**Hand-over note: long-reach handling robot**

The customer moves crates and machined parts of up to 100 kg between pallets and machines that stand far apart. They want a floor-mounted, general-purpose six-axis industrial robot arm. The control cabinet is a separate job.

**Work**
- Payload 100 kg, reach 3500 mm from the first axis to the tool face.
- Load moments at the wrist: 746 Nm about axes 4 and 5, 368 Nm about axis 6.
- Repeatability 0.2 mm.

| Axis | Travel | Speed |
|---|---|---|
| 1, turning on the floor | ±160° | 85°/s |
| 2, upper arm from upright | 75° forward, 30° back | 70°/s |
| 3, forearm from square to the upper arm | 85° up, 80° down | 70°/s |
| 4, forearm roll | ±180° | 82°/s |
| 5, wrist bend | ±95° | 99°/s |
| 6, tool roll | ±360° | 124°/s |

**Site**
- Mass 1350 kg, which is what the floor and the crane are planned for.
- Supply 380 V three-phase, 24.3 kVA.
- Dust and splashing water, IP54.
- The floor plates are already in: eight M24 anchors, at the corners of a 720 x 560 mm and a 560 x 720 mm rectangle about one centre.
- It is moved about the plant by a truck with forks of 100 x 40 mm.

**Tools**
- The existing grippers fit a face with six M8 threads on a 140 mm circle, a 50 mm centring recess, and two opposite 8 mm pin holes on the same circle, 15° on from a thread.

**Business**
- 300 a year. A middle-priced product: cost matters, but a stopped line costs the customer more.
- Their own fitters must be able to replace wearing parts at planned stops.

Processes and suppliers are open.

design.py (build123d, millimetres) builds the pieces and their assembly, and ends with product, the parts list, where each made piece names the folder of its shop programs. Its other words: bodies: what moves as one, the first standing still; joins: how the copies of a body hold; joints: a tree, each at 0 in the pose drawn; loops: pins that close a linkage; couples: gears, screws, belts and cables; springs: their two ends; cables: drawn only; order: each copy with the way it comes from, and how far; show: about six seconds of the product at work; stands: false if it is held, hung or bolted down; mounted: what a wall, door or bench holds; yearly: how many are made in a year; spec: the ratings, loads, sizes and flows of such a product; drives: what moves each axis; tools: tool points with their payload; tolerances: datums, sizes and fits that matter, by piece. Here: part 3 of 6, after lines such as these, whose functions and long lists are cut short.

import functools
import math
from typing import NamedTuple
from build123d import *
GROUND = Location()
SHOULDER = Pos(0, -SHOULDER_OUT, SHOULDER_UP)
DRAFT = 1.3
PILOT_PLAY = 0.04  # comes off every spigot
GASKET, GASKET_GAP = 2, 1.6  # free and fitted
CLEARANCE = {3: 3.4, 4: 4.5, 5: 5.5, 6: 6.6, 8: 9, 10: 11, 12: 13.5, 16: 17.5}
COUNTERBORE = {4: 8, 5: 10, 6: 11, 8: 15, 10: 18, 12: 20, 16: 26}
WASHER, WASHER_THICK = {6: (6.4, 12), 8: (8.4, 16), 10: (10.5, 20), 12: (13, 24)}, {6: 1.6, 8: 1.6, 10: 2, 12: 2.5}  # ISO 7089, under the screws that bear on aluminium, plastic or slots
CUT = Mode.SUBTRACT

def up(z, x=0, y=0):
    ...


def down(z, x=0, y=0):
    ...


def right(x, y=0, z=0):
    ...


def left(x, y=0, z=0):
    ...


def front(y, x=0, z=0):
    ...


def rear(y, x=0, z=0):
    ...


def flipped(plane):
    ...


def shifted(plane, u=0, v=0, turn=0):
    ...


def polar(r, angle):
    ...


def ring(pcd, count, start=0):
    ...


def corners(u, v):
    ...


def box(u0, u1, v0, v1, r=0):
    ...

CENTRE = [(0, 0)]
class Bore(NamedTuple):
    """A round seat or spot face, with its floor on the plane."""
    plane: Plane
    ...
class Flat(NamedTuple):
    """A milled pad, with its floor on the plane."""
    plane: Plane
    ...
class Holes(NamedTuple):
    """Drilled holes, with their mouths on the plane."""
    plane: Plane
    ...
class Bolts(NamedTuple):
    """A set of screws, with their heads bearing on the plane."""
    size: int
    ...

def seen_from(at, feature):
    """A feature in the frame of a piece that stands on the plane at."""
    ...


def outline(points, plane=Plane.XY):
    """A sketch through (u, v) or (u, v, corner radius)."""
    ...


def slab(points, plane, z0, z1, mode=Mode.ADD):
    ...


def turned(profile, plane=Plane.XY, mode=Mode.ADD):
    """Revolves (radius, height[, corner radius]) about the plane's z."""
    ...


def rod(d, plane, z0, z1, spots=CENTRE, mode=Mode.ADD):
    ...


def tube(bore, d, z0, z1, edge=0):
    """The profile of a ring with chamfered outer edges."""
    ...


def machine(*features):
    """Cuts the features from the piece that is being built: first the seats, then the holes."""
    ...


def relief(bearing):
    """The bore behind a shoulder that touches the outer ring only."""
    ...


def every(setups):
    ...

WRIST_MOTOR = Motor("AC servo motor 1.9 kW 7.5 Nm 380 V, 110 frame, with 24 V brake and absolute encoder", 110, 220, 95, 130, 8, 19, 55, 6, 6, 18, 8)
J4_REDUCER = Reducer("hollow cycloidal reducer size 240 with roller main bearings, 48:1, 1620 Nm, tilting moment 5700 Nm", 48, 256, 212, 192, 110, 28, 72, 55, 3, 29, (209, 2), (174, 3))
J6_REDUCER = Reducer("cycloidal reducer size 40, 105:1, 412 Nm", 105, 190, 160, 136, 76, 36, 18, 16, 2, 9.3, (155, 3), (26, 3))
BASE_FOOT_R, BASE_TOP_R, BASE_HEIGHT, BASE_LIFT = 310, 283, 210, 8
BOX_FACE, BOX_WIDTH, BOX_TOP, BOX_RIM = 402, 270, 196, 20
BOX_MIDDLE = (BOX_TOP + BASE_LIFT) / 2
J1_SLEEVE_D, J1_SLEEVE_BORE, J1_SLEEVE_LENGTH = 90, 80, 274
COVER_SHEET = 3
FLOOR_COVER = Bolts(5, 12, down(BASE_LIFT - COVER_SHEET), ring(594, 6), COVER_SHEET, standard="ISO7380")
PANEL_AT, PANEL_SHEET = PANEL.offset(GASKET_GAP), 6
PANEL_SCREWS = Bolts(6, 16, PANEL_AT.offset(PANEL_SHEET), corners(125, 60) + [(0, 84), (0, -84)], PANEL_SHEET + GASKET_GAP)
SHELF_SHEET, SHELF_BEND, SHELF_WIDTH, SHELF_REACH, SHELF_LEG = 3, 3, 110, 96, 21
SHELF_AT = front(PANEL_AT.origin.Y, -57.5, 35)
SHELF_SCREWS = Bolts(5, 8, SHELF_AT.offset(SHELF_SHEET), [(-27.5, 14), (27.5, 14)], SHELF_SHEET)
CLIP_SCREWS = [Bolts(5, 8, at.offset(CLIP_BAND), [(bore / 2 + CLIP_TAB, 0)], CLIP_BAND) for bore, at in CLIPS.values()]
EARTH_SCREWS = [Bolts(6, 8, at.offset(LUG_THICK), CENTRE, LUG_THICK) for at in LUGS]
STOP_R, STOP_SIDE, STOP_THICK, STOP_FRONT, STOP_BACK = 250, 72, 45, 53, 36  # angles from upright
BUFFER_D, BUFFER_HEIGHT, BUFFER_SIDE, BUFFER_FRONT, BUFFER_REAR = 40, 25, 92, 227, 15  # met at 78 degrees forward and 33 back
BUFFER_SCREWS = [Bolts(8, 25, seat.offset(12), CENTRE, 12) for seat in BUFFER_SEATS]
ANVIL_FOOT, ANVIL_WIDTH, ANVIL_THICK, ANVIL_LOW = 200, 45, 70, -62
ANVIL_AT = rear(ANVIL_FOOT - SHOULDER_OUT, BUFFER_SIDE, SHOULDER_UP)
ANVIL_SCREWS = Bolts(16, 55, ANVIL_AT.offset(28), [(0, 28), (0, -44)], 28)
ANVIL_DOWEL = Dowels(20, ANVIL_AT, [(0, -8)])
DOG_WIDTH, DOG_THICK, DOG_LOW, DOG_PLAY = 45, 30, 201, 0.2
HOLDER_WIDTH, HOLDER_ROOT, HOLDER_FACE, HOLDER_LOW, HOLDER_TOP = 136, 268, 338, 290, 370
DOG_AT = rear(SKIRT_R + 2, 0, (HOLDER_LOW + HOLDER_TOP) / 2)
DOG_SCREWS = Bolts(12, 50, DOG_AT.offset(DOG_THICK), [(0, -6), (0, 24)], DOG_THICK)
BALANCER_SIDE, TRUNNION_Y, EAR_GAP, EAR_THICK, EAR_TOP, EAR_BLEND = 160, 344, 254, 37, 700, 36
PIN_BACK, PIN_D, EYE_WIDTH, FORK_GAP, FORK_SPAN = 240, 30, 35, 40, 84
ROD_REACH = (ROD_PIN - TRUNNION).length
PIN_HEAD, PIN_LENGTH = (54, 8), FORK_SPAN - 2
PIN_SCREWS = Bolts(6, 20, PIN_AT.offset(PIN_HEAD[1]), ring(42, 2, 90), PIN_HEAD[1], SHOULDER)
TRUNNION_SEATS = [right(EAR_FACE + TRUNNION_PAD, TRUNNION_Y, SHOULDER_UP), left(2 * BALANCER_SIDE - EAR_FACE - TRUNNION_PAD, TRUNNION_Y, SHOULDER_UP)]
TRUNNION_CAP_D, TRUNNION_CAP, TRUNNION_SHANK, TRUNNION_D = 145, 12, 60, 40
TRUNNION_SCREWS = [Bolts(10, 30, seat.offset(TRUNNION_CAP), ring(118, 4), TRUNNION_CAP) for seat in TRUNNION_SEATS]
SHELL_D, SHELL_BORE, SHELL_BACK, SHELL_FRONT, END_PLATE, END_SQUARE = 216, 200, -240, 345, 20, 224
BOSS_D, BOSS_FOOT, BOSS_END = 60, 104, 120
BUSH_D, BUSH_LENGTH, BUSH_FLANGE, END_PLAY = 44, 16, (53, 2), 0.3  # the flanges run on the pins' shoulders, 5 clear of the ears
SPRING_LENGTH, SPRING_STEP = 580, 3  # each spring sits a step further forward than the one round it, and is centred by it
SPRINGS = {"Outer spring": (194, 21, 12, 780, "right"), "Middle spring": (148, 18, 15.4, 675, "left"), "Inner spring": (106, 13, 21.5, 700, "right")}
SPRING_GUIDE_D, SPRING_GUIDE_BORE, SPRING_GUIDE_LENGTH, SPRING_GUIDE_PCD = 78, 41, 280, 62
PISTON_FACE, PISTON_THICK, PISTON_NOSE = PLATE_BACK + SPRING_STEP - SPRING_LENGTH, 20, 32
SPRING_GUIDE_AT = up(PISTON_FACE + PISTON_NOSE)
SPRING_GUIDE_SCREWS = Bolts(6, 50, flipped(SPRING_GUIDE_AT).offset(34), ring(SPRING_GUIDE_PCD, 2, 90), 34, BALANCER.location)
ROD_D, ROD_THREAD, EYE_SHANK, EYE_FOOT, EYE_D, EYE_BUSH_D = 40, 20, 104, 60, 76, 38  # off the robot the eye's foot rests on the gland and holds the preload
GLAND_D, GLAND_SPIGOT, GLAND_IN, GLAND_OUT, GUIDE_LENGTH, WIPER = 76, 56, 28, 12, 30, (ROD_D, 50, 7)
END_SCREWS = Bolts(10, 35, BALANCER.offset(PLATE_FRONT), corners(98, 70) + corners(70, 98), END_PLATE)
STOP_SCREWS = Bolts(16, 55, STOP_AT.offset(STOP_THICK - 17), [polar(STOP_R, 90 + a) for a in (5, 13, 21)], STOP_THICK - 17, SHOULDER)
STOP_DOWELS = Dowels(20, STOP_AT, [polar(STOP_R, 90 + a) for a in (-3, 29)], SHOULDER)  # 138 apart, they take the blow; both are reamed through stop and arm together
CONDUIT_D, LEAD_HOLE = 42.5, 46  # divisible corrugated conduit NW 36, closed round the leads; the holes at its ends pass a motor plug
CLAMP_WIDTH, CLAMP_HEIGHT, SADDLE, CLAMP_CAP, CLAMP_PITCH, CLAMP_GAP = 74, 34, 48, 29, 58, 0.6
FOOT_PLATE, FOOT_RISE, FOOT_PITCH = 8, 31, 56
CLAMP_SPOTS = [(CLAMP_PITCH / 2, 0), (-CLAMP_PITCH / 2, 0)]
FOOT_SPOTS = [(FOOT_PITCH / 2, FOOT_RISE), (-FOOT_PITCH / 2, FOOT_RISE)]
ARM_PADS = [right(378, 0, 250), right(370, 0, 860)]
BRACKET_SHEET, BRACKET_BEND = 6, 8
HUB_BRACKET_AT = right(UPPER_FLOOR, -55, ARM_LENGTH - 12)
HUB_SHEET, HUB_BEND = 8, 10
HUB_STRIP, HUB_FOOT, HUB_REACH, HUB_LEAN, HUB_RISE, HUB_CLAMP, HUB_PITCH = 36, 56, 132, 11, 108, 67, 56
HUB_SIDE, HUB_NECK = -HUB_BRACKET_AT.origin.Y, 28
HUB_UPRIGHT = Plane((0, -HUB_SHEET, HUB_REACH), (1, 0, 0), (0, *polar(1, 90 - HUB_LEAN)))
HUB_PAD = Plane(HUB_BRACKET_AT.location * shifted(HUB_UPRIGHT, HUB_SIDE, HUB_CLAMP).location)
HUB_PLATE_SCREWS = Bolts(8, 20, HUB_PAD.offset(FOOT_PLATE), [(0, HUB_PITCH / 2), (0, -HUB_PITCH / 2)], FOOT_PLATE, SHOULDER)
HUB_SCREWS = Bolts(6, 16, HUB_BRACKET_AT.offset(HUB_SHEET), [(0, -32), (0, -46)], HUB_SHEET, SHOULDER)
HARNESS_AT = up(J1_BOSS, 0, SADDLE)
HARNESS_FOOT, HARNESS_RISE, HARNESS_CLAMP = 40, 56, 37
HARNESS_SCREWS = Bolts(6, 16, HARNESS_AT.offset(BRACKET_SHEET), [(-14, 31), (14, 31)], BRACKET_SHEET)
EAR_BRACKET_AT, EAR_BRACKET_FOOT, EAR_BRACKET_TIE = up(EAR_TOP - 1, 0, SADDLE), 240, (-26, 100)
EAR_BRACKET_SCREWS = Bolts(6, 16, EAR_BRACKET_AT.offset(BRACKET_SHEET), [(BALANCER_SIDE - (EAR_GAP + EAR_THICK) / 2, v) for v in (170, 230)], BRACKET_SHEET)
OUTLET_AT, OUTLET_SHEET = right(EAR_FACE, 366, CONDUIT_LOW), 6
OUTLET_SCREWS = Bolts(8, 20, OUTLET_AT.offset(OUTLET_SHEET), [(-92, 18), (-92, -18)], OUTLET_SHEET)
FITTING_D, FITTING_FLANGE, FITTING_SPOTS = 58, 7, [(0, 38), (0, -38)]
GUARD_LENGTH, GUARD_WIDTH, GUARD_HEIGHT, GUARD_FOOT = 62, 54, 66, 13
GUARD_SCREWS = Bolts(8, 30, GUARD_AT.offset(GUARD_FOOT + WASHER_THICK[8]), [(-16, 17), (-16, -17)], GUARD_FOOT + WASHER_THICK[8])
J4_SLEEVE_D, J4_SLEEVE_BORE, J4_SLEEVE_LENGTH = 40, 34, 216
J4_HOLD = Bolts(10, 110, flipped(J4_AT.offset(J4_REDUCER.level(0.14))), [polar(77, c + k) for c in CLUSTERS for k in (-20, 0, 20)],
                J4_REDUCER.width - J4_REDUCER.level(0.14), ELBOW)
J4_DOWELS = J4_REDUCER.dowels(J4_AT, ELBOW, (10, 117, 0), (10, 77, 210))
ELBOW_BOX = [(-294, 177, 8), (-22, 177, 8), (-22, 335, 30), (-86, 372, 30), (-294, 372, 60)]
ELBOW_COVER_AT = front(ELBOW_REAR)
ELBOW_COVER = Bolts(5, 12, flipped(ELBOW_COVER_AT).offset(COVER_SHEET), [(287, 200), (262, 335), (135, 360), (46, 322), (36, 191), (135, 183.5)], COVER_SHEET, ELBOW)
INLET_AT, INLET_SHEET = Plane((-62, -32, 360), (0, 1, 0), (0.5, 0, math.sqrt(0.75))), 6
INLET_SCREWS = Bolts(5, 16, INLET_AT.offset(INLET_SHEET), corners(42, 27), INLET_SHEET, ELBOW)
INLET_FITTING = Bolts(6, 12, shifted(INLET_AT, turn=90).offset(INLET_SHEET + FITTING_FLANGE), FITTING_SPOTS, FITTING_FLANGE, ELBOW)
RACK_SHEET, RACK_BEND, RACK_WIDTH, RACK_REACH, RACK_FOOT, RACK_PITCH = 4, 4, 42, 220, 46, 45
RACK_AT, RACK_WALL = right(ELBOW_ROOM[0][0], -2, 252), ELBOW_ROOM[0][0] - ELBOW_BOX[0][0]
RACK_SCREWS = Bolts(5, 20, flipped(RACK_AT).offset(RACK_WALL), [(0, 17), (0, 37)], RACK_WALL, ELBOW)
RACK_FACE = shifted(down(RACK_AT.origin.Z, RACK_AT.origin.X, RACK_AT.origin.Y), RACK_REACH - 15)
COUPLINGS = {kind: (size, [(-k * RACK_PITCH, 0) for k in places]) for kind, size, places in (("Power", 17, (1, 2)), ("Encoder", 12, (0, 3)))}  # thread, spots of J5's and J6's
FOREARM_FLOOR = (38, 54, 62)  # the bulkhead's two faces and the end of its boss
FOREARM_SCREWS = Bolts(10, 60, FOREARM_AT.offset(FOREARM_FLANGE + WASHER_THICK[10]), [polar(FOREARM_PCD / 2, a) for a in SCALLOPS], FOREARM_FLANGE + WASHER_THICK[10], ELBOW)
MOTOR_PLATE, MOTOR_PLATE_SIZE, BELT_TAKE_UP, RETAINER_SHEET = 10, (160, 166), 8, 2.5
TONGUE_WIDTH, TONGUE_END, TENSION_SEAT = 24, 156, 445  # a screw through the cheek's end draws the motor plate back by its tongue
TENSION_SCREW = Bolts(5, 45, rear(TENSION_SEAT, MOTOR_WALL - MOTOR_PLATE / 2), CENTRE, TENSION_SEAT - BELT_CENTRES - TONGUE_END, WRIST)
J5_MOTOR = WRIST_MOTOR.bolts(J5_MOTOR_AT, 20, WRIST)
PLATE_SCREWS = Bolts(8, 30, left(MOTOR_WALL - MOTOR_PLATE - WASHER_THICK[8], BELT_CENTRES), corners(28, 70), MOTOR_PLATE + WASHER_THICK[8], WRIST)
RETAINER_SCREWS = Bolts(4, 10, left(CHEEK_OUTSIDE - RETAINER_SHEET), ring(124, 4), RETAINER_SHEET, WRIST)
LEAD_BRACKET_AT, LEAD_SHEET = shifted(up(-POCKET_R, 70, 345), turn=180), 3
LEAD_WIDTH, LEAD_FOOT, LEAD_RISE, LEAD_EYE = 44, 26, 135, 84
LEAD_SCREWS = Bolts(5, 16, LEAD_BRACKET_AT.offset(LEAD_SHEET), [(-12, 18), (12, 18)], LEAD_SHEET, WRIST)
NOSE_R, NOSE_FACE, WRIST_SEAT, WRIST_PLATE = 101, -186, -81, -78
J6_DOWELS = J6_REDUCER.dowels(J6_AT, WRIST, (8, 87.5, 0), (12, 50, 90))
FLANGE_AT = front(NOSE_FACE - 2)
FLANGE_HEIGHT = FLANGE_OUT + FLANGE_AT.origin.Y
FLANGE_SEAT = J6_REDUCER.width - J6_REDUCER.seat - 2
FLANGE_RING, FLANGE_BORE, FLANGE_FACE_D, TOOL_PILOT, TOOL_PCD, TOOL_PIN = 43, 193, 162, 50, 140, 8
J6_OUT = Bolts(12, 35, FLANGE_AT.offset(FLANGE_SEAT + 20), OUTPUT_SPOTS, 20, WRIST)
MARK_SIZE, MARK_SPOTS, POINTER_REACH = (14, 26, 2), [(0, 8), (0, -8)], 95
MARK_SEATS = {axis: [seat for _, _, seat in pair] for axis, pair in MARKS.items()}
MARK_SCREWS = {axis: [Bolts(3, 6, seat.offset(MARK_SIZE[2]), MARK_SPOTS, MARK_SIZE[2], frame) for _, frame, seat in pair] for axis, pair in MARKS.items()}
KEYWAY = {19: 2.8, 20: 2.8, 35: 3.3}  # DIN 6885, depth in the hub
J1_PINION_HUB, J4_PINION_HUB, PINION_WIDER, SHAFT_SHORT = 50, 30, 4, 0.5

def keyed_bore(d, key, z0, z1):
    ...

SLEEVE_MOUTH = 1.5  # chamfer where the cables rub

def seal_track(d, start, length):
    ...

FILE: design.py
# Both are pressed in up to a collar: J1's from below, track first; J4's from the forearm's root, seat first
J1_SEAT_R, J4_SEAT_R, J4_SEAT_LENGTH = (J1_SLEEVE_D + 0.09) / 2, (J4_SLEEVE_D + 0.07) / 2, FOREARM_FLOOR[2] - FOREARM_FLOOR[0]
J1_SLEEVE_SIDE = [(J1_SLEEVE_D / 2 + 4, 0), (J1_SLEEVE_D / 2 + 4, 5), (J1_SEAT_R, 5), (J1_SEAT_R, 24), *seal_track(J1_SLEEVE_D, 25, J1_SLEEVE_LENGTH)]
J4_SLEEVE_SIDE = [(J4_SLEEVE_D / 2 - 0.5, 0), (J4_SEAT_R, 2), (J4_SEAT_R, J4_SEAT_LENGTH), (J4_SLEEVE_D / 2 + 4, J4_SEAT_LENGTH), (J4_SLEEVE_D / 2 + 4, J4_SEAT_LENGTH + 4),
                  *seal_track(J4_SLEEVE_D, J4_SEAT_LENGTH + 4, J4_SLEEVE_LENGTH)]


def sleeve(bore, side):
    r, length = bore / 2, side[-1][1]
    with BuildPart() as pipe:
        turned([(r, SLEEVE_MOUTH), (r + SLEEVE_MOUTH, 0), *side, (r + SLEEVE_MOUTH, length), (r, length - SLEEVE_MOUTH)])
    return pipe.part


def make_j1_sleeve():
    return sleeve(J1_SLEEVE_BORE, J1_SLEEVE_SIDE)


def make_j4_sleeve():
    return sleeve(J4_SLEEVE_BORE, J4_SLEEVE_SIDE)


# ---- Balancer
SHELL_SEATS = [Bore(plane, BOSS_D + 0.4, SHELL_D / 2 - BOSS_FOOT) for plane in (right(BOSS_FOOT), left(-BOSS_FOOT))]
REAR_CAP = [(SHELL_D / 2, 10, 6), (SHELL_D / 2, 0), (SHELL_BORE / 2 - 0.6, 0), (SHELL_BORE / 2 - 0.6, -3), (SHELL_BORE / 2 - 1.6, -4)]
VENT_D = 12  # tapped for the breather; a jack screw in its place pushes the rod out against the springs until its pin goes in
BAND, BAND_THICK, BAND_ROOT = 12, 1.5, 196.85
END_OUTLINE = box(-END_SQUARE / 2, END_SQUARE / 2, -END_SQUARE / 2, END_SQUARE / 2, 50)
SPRING_POCKETS = [Bore(down(k * SPRING_STEP), outside + 2, SPRING_STEP, GLAND_SPIGOT - 4) for k, (outside, *_) in enumerate(SPRINGS.values(), 1)]
SPRING_PILOTS = [outside - 2 * wire - 1 for outside, wire, *_ in SPRINGS.values()]

GLAND_SEAT = Bore(up(len(SPRINGS) * SPRING_STEP), GLAND_SPIGOT, END_PLATE - len(SPRINGS) * SPRING_STEP, GLAND_SPIGOT - 4, 0.5)
GLAND_TIGHT, GLAND_LAND, WIPER_FLOOR = GLAND_SPIGOT + 0.05, ROD_D + 2, GLAND_OUT - WIPER[2] - 0.5
GLAND_SIDE = [(GLAND_SPIGOT / 2 - 1, -GLAND_IN), (GLAND_TIGHT / 2, 3 - GLAND_IN), (GLAND_TIGHT / 2, 0), (GLAND_D / 2, 0), (GLAND_D / 2, GLAND_OUT - 1), (GLAND_D / 2 - 1, GLAND_OUT)]
GLAND_BUSH_SEAT = [(BUSH_D / 2 + 0.5, -GLAND_IN), (BUSH_D / 2, 0.5 - GLAND_IN), (BUSH_D / 2, GUIDE_LENGTH - GLAND_IN), (GLAND_LAND / 2, GUIDE_LENGTH - GLAND_IN)]
GLAND_WIPER_SEAT = [(WIPER[1] / 2 + 0.5, GLAND_OUT), (WIPER[1] / 2, GLAND_OUT - 0.5), (WIPER[1] / 2, WIPER_FLOOR), (GLAND_LAND / 2, WIPER_FLOOR)]
PISTON_D, NUT_ROOM, NUT_SEAT = SHELL_BORE - 1.6, 46, 2
ROD_BACK, ROD_FRONT = PISTON_FACE + PISTON_NOSE, ROD_REACH - EYE_SHANK
ROD_LENGTH, ROD_TAIL, ROD_NOSE, TAIL_THREAD, THREAD_RELIEF, RELIEF_D = ROD_FRONT - ROD_BACK, 51, 32, 28, 5, 16.4
BOSS_BORE = Bore(up(0), BUSH_D, BOSS_END - BOSS_FOOT, BUSH_D - 2, 0.5)
EYE_SEAT = Bore(up(0), EYE_BUSH_D, EYE_WIDTH, 0, 0.5)
EYE_THREAD = Holes(left(-EYE_SHANK, 0, EYE_WIDTH / 2), CENTRE, ROD_THREAD, 43, 37)
TRUNNION_STEP = TRUNNION_SEATS[0].origin.X - BALANCER_SIDE - BOSS_END - BUSH_FLANGE[1] - END_PLAY
TRUNNION_CAP_SIDE = [(28, TRUNNION_CAP + 4), (30, TRUNNION_CAP), (TRUNNION_CAP_D / 2 - 2, TRUNNION_CAP), (TRUNNION_CAP_D / 2, TRUNNION_CAP - 2)]
TRUNNION_PIN_SIDE = [(TRUNNION_D / 2 - 1, -TRUNNION_STEP - BUSH_LENGTH), (TRUNNION_D / 2 - 0.025, 1 - TRUNNION_STEP - BUSH_LENGTH), (TRUNNION_D / 2 - 0.025, -TRUNNION_STEP),
                     (TRUNNION_SHANK / 2 - 1, -TRUNNION_STEP), ((TRUNNION_SHANK - PILOT_PLAY) / 2, 1 - TRUNNION_STEP), ((TRUNNION_SHANK - PILOT_PLAY) / 2, 0), (TRUNNION_CAP_D / 2, 0)]
TRUNNION_HOLES = TRUNNION_SCREWS[0].clear(plane=up(TRUNNION_CAP))
PIN_SIDE = [(PIN_D / 2 - 1, PIN_LENGTH), ((PIN_D - PILOT_PLAY) / 2, PIN_LENGTH - 1), ((PIN_D - PILOT_PLAY) / 2, 0), (PIN_HEAD[0] / 2, 0), (PIN_HEAD[0] / 2, -PIN_HEAD[1])]
PIN_HOLES = PIN_SCREWS.clear(plane=down(-PIN_HEAD[1]))


def make_balancer_shell():
    with BuildPart() as shell:
        turned(tube(SHELL_BORE, SHELL_D, SHELL_BACK, SHELL_FRONT))
        machine(*SHELL_SEATS)
    return shell.part


def make_trunnion_boss():
    with BuildPart() as boss:
        turned(tube(BOSS_BORE.cored, BOSS_D, 0, BOSS_BORE.depth, 0.5))
        machine(BOSS_BORE)
    return boss.part


def make_trunnion_bush():
    with BuildPart() as bush:
        turned(tube(TRUNNION_D, BUSH_D, BUSH_FLANGE[1] - BUSH_LENGTH, 0))
        turned(tube(TRUNNION_D, BUSH_FLANGE[0], 0, BUSH_FLANGE[1]))
    return bush.part


def make_balancer_cap():
    with BuildPart() as cap:
        turned([(VENT_D / 2, REAR_CAP[0][1]), *REAR_CAP, (VENT_D / 2, REAR_CAP[-1][1])])
    return cap.part


def make_breather():
    with BuildPart() as breather:
        with BuildSketch():
            RegularPolygon(8.5, 6, major_radius=False)
        extrude(amount=5)
        turned([(0, -10), (VENT_D / 2, -10), (VENT_D / 2, 5), (7, 5), (7, 8, 2), (0, 8)])
    return breather.part


def make_balancer_flange():
    return flat_piece(BALANCER_FLANGE)


def make_balancer_plate():
    return flat_piece(BALANCER_PLATE)


def make_rod_gland():
    with BuildPart() as gland:
        turned([*GLAND_BUSH_SEAT[::-1], *GLAND_SIDE, *GLAND_WIPER_SEAT])
    return gland.part


PISTON_BORE, BAND_END, PISTON_VENTS = ROD_THREAD + 0.1, -(PISTON_THICK + BAND) / 2, Holes(up(PISTON_NOSE), ring(SPRING_GUIDE_PCD, 2), 6, PISTON_NOSE + PISTON_THICK, through=True)
PISTON_HOLES = seen_from(up(PISTON_FACE), SPRING_GUIDE_SCREWS.clear(PISTON_NOSE + PISTON_THICK - SPRING_GUIDE_SCREWS.grip))
PISTON_SIDE = [(SPRING_PILOTS[2] / 2 - 1, PISTON_NOSE), (SPRING_PILOTS[2] / 2, PISTON_NOSE - 1),
               *[(SPRING_PILOTS[k - out] / 2, k * SPRING_STEP) for k, out in ((2, 0), (2, 1), (1, 0), (1, 1), (0, 0))], *tube(0, PISTON_D, -PISTON_THICK, 0, 0.5)[4:0:-1]]
PISTON_INSIDE = [(NUT_ROOM / 2, -PISTON_THICK), (NUT_ROOM / 2, NUT_SEAT), (PISTON_BORE / 2, NUT_SEAT), (PISTON_BORE / 2, PISTON_NOSE)]


def make_piston():
    with BuildPart() as piston:
        turned([*PISTON_SIDE, *PISTON_INSIDE])
        turned(tube(BAND_ROOT, SHELL_BORE, BAND_END, BAND_END + BAND), mode=CUT)
        machine(PISTON_VENTS, PISTON_HOLES)
    return piston.part


SPRING_GUIDE_SIDE = [(SPRING_GUIDE_D / 2 - 4, SPRING_GUIDE_LENGTH), (SPRING_GUIDE_D / 2, SPRING_GUIDE_LENGTH - 30), (SPRING_GUIDE_D / 2, 0)]  # the coils slide on over a taper
SPRING_GUIDE_INSIDE = [(SPRING_GUIDE_BORE / 2 + 1, SPRING_GUIDE_LENGTH), (SPRING_GUIDE_BORE / 2, SPRING_GUIDE_LENGTH - 1), (SPRING_GUIDE_BORE / 2, 0)]
SPRING_GUIDE_THREADS = seen_from(SPRING_GUIDE_AT, SPRING_GUIDE_SCREWS.tapped())
SPRING_GUIDE_VENTS = [Holes(down(0), PISTON_VENTS.spots, PISTON_VENTS.d, 20),  # they lead the piston's vents out to the sides
                      *[Holes(side(0, 0, 14).offset(SPRING_GUIDE_D / 2), CENTRE, 5, SPRING_GUIDE_D / 4, through=True) for side in (right, left)]]


def make_spring_guide():
    with BuildPart() as guide:
        turned([*SPRING_GUIDE_SIDE, *SPRING_GUIDE_INSIDE[::-1]])
        machine(SPRING_GUIDE_THREADS, *SPRING_GUIDE_VENTS)
    return guide.part


ROD_R, THREAD_R = ROD_D / 2 - 0.05, ROD_THREAD / 2  # the rod leaves room for its chrome
ROD_TAIL_SIDE = [(THREAD_R - 1.5, -ROD_TAIL), (THREAD_R, 1.5 - ROD_TAIL), (THREAD_R, 0), (ROD_R - 1, 0), (ROD_R, 1)]
ROD_NOSE_SIDE = [(THREAD_R - 1.5, ROD_LENGTH + ROD_NOSE), (THREAD_R, ROD_LENGTH + ROD_NOSE - 1.5), (THREAD_R, ROD_LENGTH), (ROD_R - 1, ROD_LENGTH), (ROD_R, ROD_LENGTH - 1)]


def make_piston_rod():
    with BuildPart() as bar:
        turned([(0, -ROD_TAIL), *ROD_TAIL_SIDE, *ROD_NOSE_SIDE[::-1], (0, ROD_LENGTH + ROD_NOSE)])
        turned(tube(RELIEF_D, ROD_D, ROD_LENGTH, ROD_LENGTH + THREAD_RELIEF), mode=CUT)
    return bar.part


def eye_face():
    with BuildSketch() as face:
        Circle(EYE_D / 2)
        add(outline(box(-EYE_SHANK, 0, -EYE_FOOT / 2, EYE_FOOT / 2)))
        fillet(face.vertices().group_by(Axis.X)[1], 20)
    return face.sketch


def make_rod_eye():
    with BuildPart() as eye:
        extrude(eye_face(), EYE_WIDTH, dir=(0, 0, 1))
        machine(EYE_SEAT, EYE_THREAD)
    return eye.part


def spring(outside, wire):
    with BuildPart() as coil:
        turned(tube(outside - 2 * wire, outside, 0, SPRING_LENGTH))
    return coil.part


def make_outer_spring():
    return spring(*SPRINGS["Outer spring"][:2])


def make_middle_spring():
    return spring(*SPRINGS["Middle spring"][:2])


def make_inner_spring():
    return spring(*SPRINGS["Inner spring"][:2])


def make_trunnion_pin():
    with BuildPart() as pin:
        turned([(0, TRUNNION_PIN_SIDE[0][1]), *TRUNNION_PIN_SIDE, *TRUNNION_CAP_SIDE[::-1], (0, TRUNNION_CAP_SIDE[0][1])])
        machine(TRUNNION_HOLES)
    return pin.part


def make_rod_pin():
    with BuildPart() as pin:
        turned([(0, PIN_LENGTH), *PIN_SIDE, (0, -PIN_HEAD[1])])
        machine(PIN_HOLES)
    return pin.part


# ---- Tool flange
FLANGE_OUTSIDE = [(FLANGE_FACE_D / 2 - 1.5, FLANGE_HEIGHT), (FLANGE_FACE_D / 2, FLANGE_HEIGHT - 1.5), (FLANGE_FACE_D / 2, FLANGE_RING + 10), (NOSE_R - 4, FLANGE_RING + 4), (NOSE_R, FLANGE_RING)]
FLANGE_INSIDE = [(FLANGE_BORE / 2, 0), (FLANGE_BORE / 2, FLANGE_SEAT - 7), (J6_REDUCER.output / 2 + 1, FLANGE_SEAT - 7), (J6_REDUCER.output / 2, FLANGE_SEAT - 6), (J6_REDUCER.output / 2, FLANGE_SEAT)]
FLANGE_SEAT_FACE = shifted(right(NOSE_R - 1, 0, FLANGE_AT.origin.Y - MARK_SEATS["J6"][1].origin.Y), turn=90)
FLANGE_CUTS = {
    "face": [Bore(up(FLANGE_HEIGHT - 8), TOOL_PILOT, 8, 0, 1), J6_OUT.clear(FLANGE_HEIGHT - FLANGE_SEAT - J6_OUT.grip, up(FLANGE_SEAT + J6_OUT.grip)),
             Holes(up(FLANGE_HEIGHT), ring(TOOL_PCD, 6), 8, 19, 16), Holes(up(FLANGE_HEIGHT), ring(TOOL_PCD, 2, 15), TOOL_PIN, 12, reamed=True)],
    "jig": [seen_from(FLANGE_AT, J6_DOWELS[1].above())],
    "mark": [Flat(FLANGE_SEAT_FACE, 26, 48, 3), MARK_SCREWS["J6"][1].tapped(4.5, FLANGE_SEAT_FACE)],
}


def make_tool_flange():
    with BuildPart() as flange:
        turned([(0, FLANGE_HEIGHT), *FLANGE_OUTSIDE, (NOSE_R, 0), *FLANGE_INSIDE, (0, FLANGE_SEAT)])
        machine(*every(FLANGE_CUTS))
    return flange.part


# ---- Plates: the outline and its openings are cut, the threads drilled afterwards
class Plate(NamedTuple):
    thickness: float
    points: list | float  # an outline, or a diameter
    rounds: tuple = ()  # (diameter, spots)
    windows: tuple = ()
    drilled: tuple = ()


def plate_face(plate):
    with BuildSketch() as face:
        add(outline(plate.points)) if isinstance(plate.points, list) else Circle(plate.points / 2)
        for d, spots in plate.rounds:
            with Locations(*spots):
                Circle(d / 2, mode=CUT)
        for window in plate.windows:
            add(outline(window), mode=CUT)
    return face.sketch


def flat_piece(plate):
    with BuildPart() as piece:
        extrude(plate_face(plate), plate.thickness, dir=(0, 0, 1))
        machine(*plate.drilled)
    return piece.part


def threads(size, spots, thickness):
    return Holes(up(thickness), spots, size, thickness, thickness, through=True)


SOCKET_SPOTS, SOCKET_WINDOW, SOCKET_HOLES, SOCKET_FLANGE = [(85, 0), (30, 0)], (35, 86), corners(16, 51.5), 5  # size 16B bulkhead housings
SOCKET_SCREWS = Bolts(4, 10, PANEL_AT.offset(PANEL_SHEET + SOCKET_FLANGE), [(u + du, dv) for u, _ in SOCKET_SPOTS for du, dv in SOCKET_HOLES], SOCKET_FLANGE)
# The encoder battery and its board lie outside the plate, under a cover of their own: nothing over 3.6 V is opened to change it
BOARD_SPOT, BOARD_SIZE, BOARD_HOLES, BOARD_STAND = (-37, 0), (60, 100, 1.6), corners(25, 45), 12
BATTERY_SPOT, BATTERY_HOLES = (-92, 0), [(0, 52), (0, -52)]
BOARD_SPOTS = [(BOARD_SPOT[0] + u, v) for u, v in BOARD_HOLES]
BOARD_AT = shifted(PANEL_AT, *BOARD_SPOT).offset(BOARD_STAND)
BOARD_SCREWS = Bolts(3, 8, BOARD_AT.offset(BOARD_SIZE[2]), BOARD_HOLES, BOARD_SIZE[2])
BATTERY_AT = shifted(PANEL_AT, *BATTERY_SPOT).offset(PANEL_SHEET)
BATTERY_SCREWS = Bolts(4, 8, BATTERY_AT.offset(3), BATTERY_HOLES, 3)
LID_SPOT, LID_SIZE, LID_WALL, LID_BOSS, LID_SEAT = (-58, 0), (116, 156, 40), 3, 14, 5
LID_AT = shifted(PANEL_AT, *LID_SPOT).offset(PANEL_SHEET + GASKET_GAP)
LID_SCREWS = Bolts(4, 12, LID_AT.offset(LID_SEAT), corners((LID_SIZE[0] - LID_BOSS) / 2, (LID_SIZE[1] - LID_BOSS) / 2), LID_SEAT + GASKET_GAP)


class Grommet(NamedTuple):
    """It is split, and closes round its leads."""
    hole: float
    sheet: float
    spot: tuple
    leads: list  # (diameter, spot)


ELBOW_GROMMET = Grommet(LEAD_HOLE, COVER_SHEET, (96, 222), [(12, (-6, 0)), (7, (9, 0))])
BATTERY_GROMMET = Grommet(10, PANEL_SHEET, (BOARD_SPOT[0], -64), [(5, (0, 0))])
WRIST_GROMMET = Grommet(32, LEAD_SHEET, (0, LEAD_EYE), [(9, (-4, 4)), (7, (5, -4))])
WRIST_GROMMET_AT = Plane(LEAD_BRACKET_AT.location * rear(0, *WRIST_GROMMET.spot).location)
ELBOW_GROMMET_AT, BATTERY_GROMMET_AT = shifted(flipped(ELBOW_COVER_AT), *ELBOW_GROMMET.spot), shifted(PANEL_AT, *BATTERY_GROMMET.spot)
OUTLET_FITTING = Bolts(6, 12, OUTLET_AT.offset(OUTLET_SHEET + FITTING_FLANGE), FITTING_SPOTS, FITTING_FLANGE)


def spots_on(plane, bolts):
    """Where a set of screws meets a plate that stands on the plane."""
    return [tuple(plane.to_local_coords(bolts.plane.from_local_coords(spot)))[:2] for spot in bolts.spots]


FLOOR_PLATE = Plate(COVER_SHEET, 614, [(CLEARANCE[5], FLOOR_COVER.spots), (10, CENTRE)])  # what drips down the J1 sleeve drains in the middle
PANEL_PLATE = Plate(PANEL_SHEET, box(-BOX_WIDTH / 2, BOX_WIDTH / 2, BASE_LIFT - BOX_MIDDLE, BOX_TOP - BOX_MIDDLE, 12),
                    [(CLEARANCE[6], PANEL_SCREWS.spots), (BATTERY_GROMMET.hole, [BATTERY_GROMMET.spot])],
                    [box(u - SOCKET_WINDOW[0] / 2, u + SOCKET_WINDOW[0] / 2, -SOCKET_WINDOW[1] / 2, SOCKET_WINDOW[1] / 2, 2) for u, _ in SOCKET_SPOTS],
                    [*[threads(bolts.size, spots_on(PANEL_AT, bolts), PANEL_SHEET) for bolts in (SOCKET_SCREWS, BATTERY_SCREWS, LID_SCREWS, SHELF_SCREWS, EARTH_SCREWS[1])],
                     Holes(up(PANEL_SHEET), BOARD_SPOTS, 4.2, PANEL_SHEET, through=True)])
PANEL_GASKET = Plate(GASKET, PANEL_PLATE.points, PANEL_PLATE.rounds[:1],
                     [box(BOX_RIM - BOX_WIDTH / 2, BOX_WIDTH / 2 - BOX_RIM, BASE_LIFT + BOX_RIM - BOX_MIDDLE, BOX_TOP - BOX_RIM - BOX_MIDDLE, 2)])
ELBOW_PLATE = Plate(COVER_SHEET, [(-x, z, r) for x, z, r in ELBOW_BOX], [(CLEARANCE[5], ELBOW_COVER.spots), (ELBOW_GROMMET.hole, [ELBOW_GROMMET.spot])])
SLIDE_U, SLIDE_V = MOTOR_PLATE_SIZE[0] / 2, MOTOR_PLATE_SIZE[1] / 2
TONGUE = [(-SLIDE_U, TONGUE_WIDTH / 2, 6), (-TONGUE_END, TONGUE_WIDTH / 2, 2), (-TONGUE_END, -TONGUE_WIDTH / 2, 2), (-SLIDE_U, -TONGUE_WIDTH / 2, 6)]
MOTOR_SLIDE = Plate(MOTOR_PLATE, box(-SLIDE_U, SLIDE_U, -SLIDE_V, SLIDE_V, 12) + TONGUE, [(WRIST_MOTOR.pilot + 0.4, CENTRE)],
                    [box(u - 4.5 - BELT_TAKE_UP / 2, u + 4.5 + BELT_TAKE_UP / 2, v - 4.5, v + 4.5, 4.4) for u, v in PLATE_SCREWS.spots],
                    [threads(8, J5_MOTOR.spots, MOTOR_PLATE), TENSION_SCREW._replace(length=TENSION_SCREW.length + BELT_TAKE_UP / 2).tapped(plane=left(-TONGUE_END, 0, MOTOR_PLATE / 2))])
RETAINER = Plate(RETAINER_SHEET, 136, [(36, CENTRE), (CLEARANCE[4], RETAINER_SCREWS.spots)])
CLAMP_FOOT = Plate(FOOT_PLATE, box(-42, 42, -CLAMP_HEIGHT / 2, FOOT_RISE + 14, 5), [(CLEARANCE[8], FOOT_SPOTS)], drilled=[threads(6, CLAMP_SPOTS, FOOT_PLATE)])
HUB_PLATE = Plate(FOOT_PLATE, [(42, -CLAMP_HEIGHT / 2, 5), (42, CLAMP_HEIGHT / 2, 5), (0, HUB_PITCH - 13, 14), (-42, CLAMP_HEIGHT / 2, 5), (-42, -CLAMP_HEIGHT / 2, 5), (0, 13 - HUB_PITCH, 14)],
                  [(CLEARANCE[8], HUB_PLATE_SCREWS.spots)], drilled=CLAMP_FOOT.drilled)
OUTLET_PLATE = Plate(OUTLET_SHEET, [(-106, -32, 6), (-30, -50, 20), (36, -50, 20), (36, 50, 20), (-30, 50, 20), (-106, 32, 6)],
                     [(CLEARANCE[8], OUTLET_SCREWS.spots), (LEAD_HOLE, CENTRE)], drilled=[threads(6, FITTING_SPOTS, OUTLET_SHEET)])
INLET_PLATE = Plate(INLET_SHEET, box(-50, 50, -35, 35, 8), [(CLEARANCE[5], INLET_SCREWS.spots), (LEAD_HOLE, CENTRE)], drilled=[threads(6, spots_on(INLET_AT, INLET_FITTING), INLET_SHEET)])
BALANCER_FLANGE = Plate(END_PLATE, END_OUTLINE, [(SHELL_BORE + 1, CENTRE)], drilled=[threads(END_SCREWS.size, END_SCREWS.spots, END_PLATE)])
BALANCER_PLATE = Plate(END_PLATE, END_OUTLINE, [(GLAND_SEAT.cored, CENTRE)], drilled=[*SPRING_POCKETS, GLAND_SEAT, END_SCREWS.clear(plane=up(END_PLATE))])
MARK_PLATE = Plate(MARK_SIZE[2], box(-MARK_SIZE[0] / 2, MARK_SIZE[0] / 2, -MARK_SIZE[1] / 2, MARK_SIZE[1] / 2, 1), [(CLEARANCE[3], MARK_SPOTS)])
POINTER_PLATE = Plate(MARK_SIZE[2], [MARK_PLATE.points[0], (MARK_SIZE[0] / 2, -MARK_SIZE[1] / 2), (POINTER_REACH, -6, 1), (POINTER_REACH, 6, 1), (MARK_SIZE[0] / 2, MARK_SIZE[1] / 2), MARK_PLATE.points[3]],
                      MARK_PLATE.rounds)
MARK_LINE, POINTER_LINE = (-MARK_SIZE[0] / 2, MARK_SIZE[0] / 2), (POINTER_REACH - MARK_SIZE[0], POINTER_REACH)


def make_floor_cover():
    return flat_piece(FLOOR_PLATE)


def make_connector_plate():
    return flat_piece(PANEL_PLATE)


def make_panel_gasket():
    return flat_piece(PANEL_GASKET)


def make_elbow_cover():
    return flat_piece(ELBOW_PLATE)


def make_motor_plate():
    return flat_piece(MOTOR_SLIDE)


def make_bearing_retainer():
    return flat_piece(RETAINER)


def make_clamp_foot():
    return flat_piece(CLAMP_FOOT)


def make_hub_plate():
    return flat_piece(HUB_PLATE)


def make_outlet_plate():
    return flat_piece(OUTLET_PLATE)


def make_inlet_plate():
    return flat_piece(INLET_PLATE)


def engraved(plate, line):
    with BuildPart() as mark:
        add(flat_piece(plate))
        slab(box(*line, -0.1, 0.1), Plane.XY, plate.thickness - 0.3, plate.thickness, CUT)  # the line that is read
    return mark.part


def make_zero_mark():
    return engraved(MARK_PLATE, MARK_LINE)


def make_zero_pointer():
    return engraved(POINTER_PLATE, POINTER_LINE)


def lid_corners(grow=0):
    with BuildSketch() as notches:
        with Locations(*corners(LID_SIZE[0] / 2, LID_SIZE[1] / 2)):
            RectangleRounded(2 * (LID_BOSS + grow), 2 * (LID_BOSS + grow), LID_BOSS / 2 + grow)
    return notches.sketch


def lid_mouth():
    with BuildSketch() as mouth:
        Rectangle(LID_SIZE[0] - 2 * LID_WALL, LID_SIZE[1] - 2 * LID_WALL)
        add(lid_corners(LID_WALL), mode=CUT)
        fillet([v for axis in (Axis.X, Axis.Y) for end in (0, -1) for v in mouth.vertices().group_by(axis)[end]], LID_WALL - 1)
    return mouth.sketch


def lid_room():
    with BuildPart() as room:
        extrude(lid_mouth(), LID_SIZE[2] - LID_WALL, taper=DRAFT)
        fillet(room.faces().sort_by(Axis.Z)[-1].edges(), LID_WALL / 3)
    return room.part


def lid_rim():
    with BuildSketch() as rim:
        RectangleRounded(*LID_SIZE[:2], LID_BOSS / 2)
        add(lid_mouth(), mode=CUT)
        with Locations(*LID_SCREWS.spots):
            Circle(CLEARANCE[LID_SCREWS.size] / 2, mode=CUT)
    return rim.sketch


def make_battery_cover():
    width, length, height = LID_SIZE
    with BuildPart() as cover:
        extrude(outline(box(-width / 2, width / 2, -length / 2, length / 2, LID_BOSS / 2)), height, taper=DRAFT)
        fillet(cover.faces().sort_by(Axis.Z)[-1].edges(), LID_WALL)
        extrude(lid_corners().moved(Pos(0, 0, LID_SEAT)), height, taper=-DRAFT, mode=CUT)
        add(lid_room(), mode=CUT)
        machine(LID_SCREWS.clear(plane=up(LID_SEAT), grip=LID_SEAT))
    return cover.part


def make_battery_gasket():
    with BuildPart() as gasket:
        extrude(lid_rim(), GASKET, dir=(0, 0, 1))
    return gasket.part


def make_battery_board():
    with BuildPart() as board:
        slab(box(-BOARD_SIZE[0] / 2, BOARD_SIZE[0] / 2, -BOARD_SIZE[1] / 2, BOARD_SIZE[1] / 2), Plane.XY, 0, BOARD_SIZE[2])
        rod(3.2, Plane.XY, 0, BOARD_SIZE[2], BOARD_HOLES, CUT)
    return board.part


# ---- Stops, brackets and clamps
STOP_WIDTH = 50
STOP_HOLES = [STOP_SCREWS.clear(STOP_THICK - STOP_SCREWS.grip, up(STOP_SCREWS.grip)), Holes(up(STOP_THICK), STOP_DOWELS.spots, STOP_DOWELS.d, STOP_THICK, through=True, reamed=True),
              Holes(up(STOP_THICK), [polar(STOP_R + side, 77) for side in (-14, 14)], CLEARANCE[6], STOP_THICK, through=True)]
DOG_ENDS, DOG_HOLES = (DOG_LOW - DOG_AT.origin.Z, HOLDER_TOP - DOG_AT.origin.Z), seen_from(DOG_AT, DOG_SCREWS.clear())
ANVIL_HOLES = [seen_from(ANVIL_AT, ANVIL_SCREWS.clear(ANVIL_THICK - ANVIL_SCREWS.grip)), Holes(up(ANVIL_THICK), ANVIL_DOWEL.spots, ANVIL_DOWEL.d, ANVIL_THICK, through=True, reamed=True)]
ANVIL_THREAD = seen_from(ANVIL_AT, BUFFER_SCREWS[1].tapped())


def anvil_top(level):
    return (ANVIL_FOOT + level) * math.tan(math.radians(BUFFER_REAR))


def make_buffer_block():
    with BuildPart() as block:
        slab([(ANVIL_LOW, 0), (anvil_top(0), 0), (anvil_top(ANVIL_THICK), ANVIL_THICK), (ANVIL_LOW, ANVIL_THICK)], Plane.YZ, -ANVIL_WIDTH / 2, ANVIL_WIDTH / 2)
        machine(*ANVIL_HOLES, ANVIL_THREAD)
    return block.part


def make_j1_dog():
    with BuildPart() as dog:
        slab(box(-DOG_WIDTH / 2, DOG_WIDTH / 2, *DOG_ENDS), Plane.XY, 0, DOG_THICK)
        machine(DOG_HOLES)
    return dog.part


def stop_face():
    with BuildSketch() as face:
        with BuildLine():
            arcs = [CenterArc((0, 0), STOP_R + side * STOP_WIDTH / 2, 90 - STOP_FRONT, STOP_FRONT + STOP_BACK) for side in (1, -1)]
            for end in (0, 1):
                Line(arcs[0] @ end, arcs[1] @ end)
        make_face()
    return face.sketch


def make_shoulder_stop():
    with BuildPart() as stop:
        extrude(stop_face(), STOP_THICK, dir=(0, 0, 1))
        machine(*STOP_HOLES)
    return stop.part


def angle_bracket(sheet, bend, width, foot, rise):
    """The foot lies on z = 0 and runs to +y; the upright stands on y = 0."""
    slab([(0, 0, bend + sheet), (foot, 0), (foot, sheet), (sheet, sheet, bend), (sheet, rise), (0, rise)], Plane.YZ, -width / 2, width / 2)


HARNESS_FACE = front(0, 0, HARNESS_CLAMP)
HARNESS_HOLES = [HARNESS_SCREWS.clear(plane=up(BRACKET_SHEET)), threads(6, CLAMP_SPOTS, BRACKET_SHEET)._replace(plane=HARNESS_FACE)]


def make_harness_bracket():
    with BuildPart() as bracket:
        angle_bracket(BRACKET_SHEET, BRACKET_BEND, CLAMP_WIDTH, HARNESS_FOOT, HARNESS_RISE)
        machine(*HARNESS_HOLES)
    return bracket.part


EAR_BRACKET_HOLES = [EAR_BRACKET_SCREWS.clear(plane=up(BRACKET_SHEET)), HARNESS_HOLES[1],
                     Holes(up(BRACKET_SHEET), [EAR_BRACKET_TIE], CLEARANCE[6], BRACKET_SHEET, through=True)]  # the last takes a stand-off tie for the conduit's eight leads


def make_ear_bracket():
    with BuildPart() as bracket:
        angle_bracket(BRACKET_SHEET, BRACKET_BEND, CLAMP_WIDTH, EAR_BRACKET_FOOT, HARNESS_RISE)
        machine(*EAR_BRACKET_HOLES)
    return bracket.part


SHELF_HOLES = [SHELF_SCREWS.clear(plane=up(SHELF_SHEET)), *[seen_from(SHELF_AT, bolts.tapped(SHELF_SHEET)) for bolts in CLIP_SCREWS]]


def make_cable_shelf():
    with BuildPart() as shelf:
        angle_bracket(SHELF_SHEET, SHELF_BEND, SHELF_WIDTH, SHELF_LEG, SHELF_REACH)
        machine(*SHELF_HOLES)
    return shelf.part

RACK_HOLES = [seen_from(RACK_AT, holes) for holes in (RACK_SCREWS.tapped(RACK_SHEET), *[Holes(RACK_FACE, spots, size + 0.5, RACK_SHEET, through=True) for size, spots in COUPLINGS.values()])]


def make_coupling_rack():
    with BuildPart() as rack:
        angle_bracket(RACK_SHEET, RACK_BEND, RACK_WIDTH, RACK_FOOT, RACK_REACH)
        machine(*RACK_HOLES)
    return rack.part


LEAD_BEND, LEAD_SHOULDER, LEAD_POST = 3, 106, 14
LEAD_HOLES = LEAD_SCREWS.clear(plane=up(LEAD_SHEET))
LEAD_NOTCHES = [box(*sorted((side * LEAD_POST / 2, side * LEAD_WIDTH)), LEAD_SHOULDER, LEAD_RISE + 9, 3) for side in (1, -1)]


def make_lead_bracket():
    with BuildPart() as bracket:
        angle_bracket(LEAD_SHEET, LEAD_BEND, LEAD_WIDTH, LEAD_FOOT, LEAD_RISE)
        for notch in LEAD_NOTCHES:
            slab(notch, Plane.XZ, -LEAD_SHEET, 0, CUT)
        rod(WRIST_GROMMET.hole, front(0, 0, LEAD_EYE), -LEAD_SHEET, 0, mode=CUT)
        machine(LEAD_HOLES)
    return bracket.part


HUB_PADDLE = [(-HUB_STRIP / 2, HUB_NECK), (HUB_SIDE + 16, HUB_NECK, 8), (HUB_SIDE + 16, HUB_RISE, 12), (HUB_SIDE - 16, HUB_RISE, 20), (-HUB_STRIP / 2, HUB_RISE - 22, 8)]
HUB_HOLES = [HUB_SCREWS.clear(plane=up(HUB_SHEET)), seen_from(HUB_BRACKET_AT, HUB_PLATE_SCREWS.tapped(HUB_SHEET)),
             Holes(rear(0), [(0, z) for z in (40, 70, 100)], CLEARANCE[6], HUB_SHEET, through=True)]  # the last take cable ties


def make_hub_bracket():
    t, r = HUB_SHEET, HUB_BEND
    outer, inner = [HUB_UPRIGHT.from_local_coords((0, HUB_NECK + 1, w)) for w in (0, -t)]
    heel = inner.Z + inner.Y * math.tan(math.radians(HUB_LEAN))
    with BuildPart() as bracket:
        slab([(-HUB_FOOT, 0), (0, 0, r + t), (0, heel, r), (inner.Y, inner.Z), (outer.Y, outer.Z), (-t, HUB_REACH, r + t), (-t, t, r), (-HUB_FOOT, t)], Plane.YZ, -HUB_STRIP / 2, HUB_STRIP / 2)
        slab(HUB_PADDLE, HUB_UPRIGHT, -t, 0)
        machine(*HUB_HOLES)
    return bracket.part


CLAMP_SEATS = [*[(SHOULDER, pad.offset(FOOT_PLATE)) for pad in (*ARM_PADS, HUB_PAD)], *[(GROUND, Plane(at.location * HARNESS_FACE.location)) for at in (HARNESS_AT, EAR_BRACKET_AT)]]
CLAMP_SINK = 10.5
CLAMP_GRIP = SADDLE + CLAMP_CAP - CLAMP_SINK + WASHER_THICK[6]
CLAMP_SCREWS = [Bolts(6, 75, seat.offset(CLAMP_GRIP), CLAMP_SPOTS, CLAMP_GRIP, frame) for frame, seat in CLAMP_SEATS]
SADDLE_SIDE = box(-CLAMP_WIDTH / 2, CLAMP_WIDTH / 2, 0, SADDLE)
CAP_SIDE = [(-CLAMP_WIDTH / 2, 0), (CLAMP_WIDTH / 2, 0), (CLAMP_WIDTH / 2, CLAMP_CAP, 3), (-CLAMP_WIDTH / 2, CLAMP_CAP, 3)]
SADDLE_HOLES = [Holes(up(SADDLE), CLAMP_SPOTS, CLEARANCE[6], SADDLE, through=True)]
CAP_HOLES = [Holes(up(CLAMP_CAP), CLAMP_SPOTS, CLEARANCE[6], CLAMP_CAP, counterbore=WASHER[6][1] + 1, sunk=CLAMP_SINK, through=True),
             Holes(up(CLAMP_CAP), CENTRE, CLEARANCE[8], CLAMP_CAP - CONDUIT_D / 2 + 1, through=True)]


def clamp_half(side, centre, holes):
    with BuildPart() as half:
        slab(side, Plane.XZ, -CLAMP_HEIGHT / 2, CLAMP_HEIGHT / 2)
        rod(CONDUIT_D + CLAMP_GAP, front(0, 0, centre), -CLAMP_HEIGHT / 2, CLAMP_HEIGHT / 2, mode=CUT)
        machine(*holes)
    return half.part


def make_clamp_saddle():
    return clamp_half(SADDLE_SIDE, SADDLE, SADDLE_HOLES)


def make_clamp_cap():
    return clamp_half(CAP_SIDE, 0, CAP_HOLES)


GUARD_SIDE = [(-26, 0), (GUARD_LENGTH, 0), (GUARD_LENGTH, GUARD_HEIGHT, 4), (0, GUARD_HEIGHT, 4), (0, GUARD_FOOT, 7), (-26, GUARD_FOOT)]
GUARD_HOLES = GUARD_SCREWS.clear(plane=up(GUARD_FOOT), grip=GUARD_FOOT)


def make_conduit_guard():
    with BuildPart() as guard:
        slab(GUARD_SIDE, Plane.XZ, -GUARD_WIDTH / 2, GUARD_WIDTH / 2)
        machine(GUARD_HOLES)
    return guard.part


# ---- Bought motors: the flange lies on z = 0 and the shaft points to +z
def motor_levels(m):
    """Depths behind the flange face: front bearing, winding, rear bearing, brake, encoder."""
    return [-round(part * m.length) for part in (0.04, 0.1, 0.14, 0.58, 0.62, 0.68, 0.71, 0.85, 0.89, 0.97)]


def motor_cord(m):
    return 3 if m.frame > 150 else 2


def make_motor_stator(m):
    half, journal, z = m.frame / 2, m.shaft / 2 + 3, motor_levels(m)
    step, tail, cord = -round(0.66 * m.length), z[8], motor_cord(m)
    with BuildPart() as stator:
        slab(box(-half, half, -half, half, m.frame / 12), Plane.XY, -m.flange, 0)
        turned([(0, m.shoulder - 0.5), (m.pilot / 2 - 0.6, m.shoulder - 0.5), ((m.pilot - PILOT_PLAY) / 2, m.shoulder - 1.1), ((m.pilot - PILOT_PLAY) / 2, -1), (half - 3, -m.flange), (half - 3, step),
                (half - 5, step - 2), (half - 5, tail, m.frame / 9), (0.31 * m.frame, tail), (0.31 * m.frame, -m.length, 4), (0, -m.length)])
        for turn in (0, 90):  # cooling ribs
            face = shifted(Plane.XY, turn=turn)
            for v0, v1 in ((-0.28, -0.13), (-0.1, 0.1), (0.13, 0.28)):
                slab(box(-half, half, v0 * m.frame, v1 * m.frame, 2), face, step if v0 != -0.1 else tail + m.frame / 12, -m.flange)
        with BuildSketch(up(-m.length)):  # flutes round the encoder's cap
            with PolarLocations(0.31 * m.frame, 16):
                Rectangle(4, round(m.frame / 20))
        extrude(amount=m.length + tail - 3, mode=CUT)
        for socket, (d, _) in zip(m.sockets, m.couplings):
            slab(box(-0.7 * d, 0.7 * d, -0.7 * d, 0.7 * d, 3), socket, -16, 0)
            rod(d, socket, 0, 10)
        rod(CLEARANCE[m.screw], Plane.XY, -m.flange, 0, ring(m.pcd, 4, 45), CUT)
        turned(tube(m.pilot + 3, m.pilot + 3 + 2.7 * cord, -0.78 * cord, 0), mode=CUT)
        turned([(0, 10), (journal + 0.1, 10), (journal + 0.1, z[0]), (2 * journal, z[0]), (2 * journal, z[1]), (half / 2 + 1, z[1]), (half / 2 + 1, z[4]), (2 * journal, z[4]), (2 * journal, z[5]),
                (journal + 1, z[5]), (journal + 1, z[6]), (0.36 * m.frame, z[6]), (0.36 * m.frame, z[7]), (journal + 1, z[7]), (journal + 1, z[8]), (0.25 * m.frame, z[8]), (0.25 * m.frame, z[9]), (0, z[9])], mode=CUT)
    return stator.part


def make_motor_rotor(m):
    journal, z = m.shaft / 2 + 3, motor_levels(m)
    r = (m.shaft - PILOT_PLAY / 2) / 2
    with BuildPart() as rotor:
        turned([(0, m.stub), (r - 0.5, m.stub), (r, m.stub - 0.5), (r, m.shoulder), (journal, m.shoulder), (journal, z[2]), (m.frame / 4, z[2]), (m.frame / 4, z[3]), (journal, z[3]), (journal, z[9] + 2), (0, z[9] + 2)])
        slab(box(r - 3, m.shaft / 2 + KEYWAY[m.shaft] - 0.3, 0.015 - m.key / 2, m.key / 2 - 0.015), Plane.XY, m.shoulder + 6, m.stub - 4)
        rod(m.end_screw, Plane.XY, m.stub - 3 * m.end_screw, m.stub, mode=CUT)
    return rotor.part


def annulus(bore, d, z0, z1, edge=0):
    with BuildPart() as part:
        turned(tube(bore, d, z0, z1, edge))
    return part.part


def make_motor_bearing(m):
    z = motor_levels(m)
    return annulus(m.shaft + 6.04, 2 * m.shaft + 12, 0, min(z[0] - z[1], z[4] - z[5]))


def make_motor_brake(m):
    z = motor_levels(m)
    return annulus(m.shaft + 6.2, 0.72 * m.frame, z[7] + 2, z[6], 1)


def make_motor_encoder(m):
    z = motor_levels(m)
    return annulus(m.shaft + 6.2, 0.5 * m.frame, z[9] + 2, z[8], 1)


def motor_bearings(m, at):
    z, bearing = motor_levels(m), make_motor_bearing(m)
    return [at * Pos(0, 0, level) * bearing for level in (z[1], z[5])]


def make_o_ring(bore, cord):
    with BuildPart() as seal:
        Torus((bore + cord) / 2, cord / 2)
    return seal.part


def motor_ring_size(m):
    return round(m.pilot + 3.5), motor_cord(m)


def motor_ring(m, at):
    return at * Pos(0, 0, -0.28 * motor_cord(m)) * make_o_ring(*motor_ring_size(m))


def crank_spots(r):
    return ring(r.crank_circle, r.cranks, 90)


def reducer_posts(r, z0, z1, play, mode):
    with BuildSketch(up(z0)) as posts:
        with BuildLine(mode=Mode.PRIVATE):
            arcs = [CenterArc((0, 0), 0.37 * r.output, 70 + 360 * (k + 0.5) / r.cranks, 40) for k in range(r.cranks)]
        for arc in arcs:
            SlotArc(arc, 0.15 * r.output + 2 * play)
    extrude(posts.sketch, z1 - z0, dir=(0, 0, 1), mode=mode)


def make_reducer_case(r, screws, dowels, tapped=False):
    body, inside, top = (r.body - PILOT_PLAY) / 2, r.output / 2 + 4, r.width - r.nose
    rim = [(r.flange / 2, r.seat + r.thick)] + ([(body, r.seat + r.thick), (body, top)] if r.seat + r.thick < top else [])
    with BuildPart() as case:
        turned([(inside, 0), (body - 1, 0), (body, 1), (body, r.seat), (r.flange / 2, r.seat), *rim, (inside, top),
                (inside, r.level(0.57)), (inside - 5, r.level(0.57)), (inside - 5, r.level(0.3)), (inside, r.level(0.3))])
        rod(screws.size if tapped else CLEARANCE[screws.size], Plane.XY, r.seat, r.seat + (24 if tapped else r.thick), screws.spots, CUT)
        rod(dowels[0].d, Plane.XY, r.seat, r.seat + dowels[0].reach, dowels[0].spots, CUT)
        bore, cord = r.spigot_ring
        turned(tube(bore, r.body, r.ring_level - 0.7 * cord, r.ring_level + 0.7 * cord), mode=CUT)
    return case.part


J4_HOLD_SPOTS = [(-u, v) for u, v in J4_HOLD.spots]


def make_j4_reducer_case():
    """The case is J4's output; its end plate guides the centre gear."""
    with BuildPart() as case:
        add(make_reducer_case(J4_REDUCER, FOREARM_SCREWS, J4_DOWELS, tapped=True))
        turned(tube(J4_REDUCER.sun + 0.2, J4_REDUCER.body - 6, -3, 0))
        rod(COUNTERBORE[J4_HOLD.size], Plane.XY, -3, 0, J4_HOLD_SPOTS, CUT)
    return case.part


def output_depth(screws):
    return screws.length - screws.grip + 4


def make_reducer_carrier(r, dowels, *screw_sets, through=None, bearing=None):
    """bearing: the one that a hollow reducer's centre gear stands on."""
    journal, face, hole = 0.45 * r.output - 0.02, (r.output - PILOT_PLAY) / 2, r.sun / 2 + 2
    with BuildPart() as carrier:
        turned(tube(2 * hole, 2 * journal, r.level(0.14), r.level(0.3)))
        reducer_posts(r, r.level(0.3), r.level(0.57), 0, Mode.ADD)
        turned([(hole, r.level(0.57)), (journal, r.level(0.57)), (journal, r.level(0.73) + 0.05), (face, r.level(0.73) + 0.05), (face, r.width - 1), (face - 1, r.width), (hole, r.width)])
        rod(0.11 * r.output, Plane.XY, 0, r.level(0.68), crank_spots(r), CUT)
        for screws in screw_sets:
            rod(screws.size, Plane.XY, r.width - output_depth(screws), r.width, screws.spots, CUT)
        rod(dowels[1].d, Plane.XY, r.width - dowels[1].reach, r.width, dowels[1].spots, CUT)
        if through:
            rod(CLEARANCE[J4_HOLD.size], Plane.XY, 0, r.width, through, CUT)
        if bearing:
            machine(Bore(up(r.width - bearing[2]), bearing[1], bearing[2]), Bore(up(r.width - bearing[2] - 2), relief(bearing), 2))
        bore, cord = r.face_ring
        turned(tube(bore, bore + 2.7 * cord, r.width - 0.78 * cord, r.width), mode=CUT)
    return carrier.part


def make_main_bearing(r):
    return annulus(0.9 * r.output, r.output + 8, 0, min(r.level(0.3) - r.level(0.14), r.level(0.73) - r.level(0.57)), 0.5)


def main_bearings(r, at):
    bearing = make_main_bearing(r)
    return [at * Pos(0, 0, r.level(0.3)) * Rot(180, 0, 0) * bearing, at * Pos(0, 0, r.level(0.57)) * bearing]


def spigot_ring(r, at):
    return at * Pos(0, 0, r.ring_level) * make_o_ring(*r.spigot_ring)


def face_ring(r, at):
    return at * Pos(0, 0, r.width - 0.28 * r.face_ring[1]) * make_o_ring(*r.face_ring)


def make_output_seal(r):
    return annulus(r.output - 1, r.output + 8, r.level(0.76), r.width - r.nose - 1)


def make_cycloid_discs(r):
    """Two discs, half a turn apart on their eccentrics."""
    middle = (r.level(0.3) + r.level(0.57)) / 2
    with BuildPart() as discs:
        for throw, z0, z1 in ((1, r.level(0.3) + 0.5, middle), (-1, middle, r.level(0.57) - 0.5)):
            rod(r.output - 5, Plane.XY, z0, z1, [(throw, 0)])
        reducer_posts(r, 0, r.width, 1.5, CUT)
        rod(r.sun + 6, Plane.XY, 0, r.width, mode=CUT)
        rod(0.11 * r.output, Plane.XY, 0, r.width, crank_spots(r), CUT)
    return discs.part


def make_crankshaft(r):
    with BuildPart() as crank:
        rod(0.11 * r.output, Plane.XY, 2, r.level(0.68))
        rod(r.crank_circle - r.sun - 0.4, Plane.XY, 2, r.level(0.12))
    return crank.part


def crankshafts(r, at):
    crank = make_crankshaft(r)
    return [at * Pos(*spot) * crank for spot in crank_spots(r)]


def input_reach(r, reducer_at, motor_at):
    return round((reducer_at.origin - motor_at.origin).length + r.level(0.12), 1)


def make_input_gear(r, m, reach):
    with BuildPart() as gear:
        turned([(0, m.shoulder), (m.shaft / 2 + 7, m.shoulder), (m.shaft / 2 + 7, m.stub + 4), (r.sun / 2, m.stub + 10), (r.sun / 2, reach), (0, reach)])
        keyed_bore(m.shaft, m.key, m.shoulder, m.stub + SHAFT_SHORT)
        rod(CLEARANCE[m.end_screw], Plane.XY, 0, reach, mode=CUT)
    return gear.part
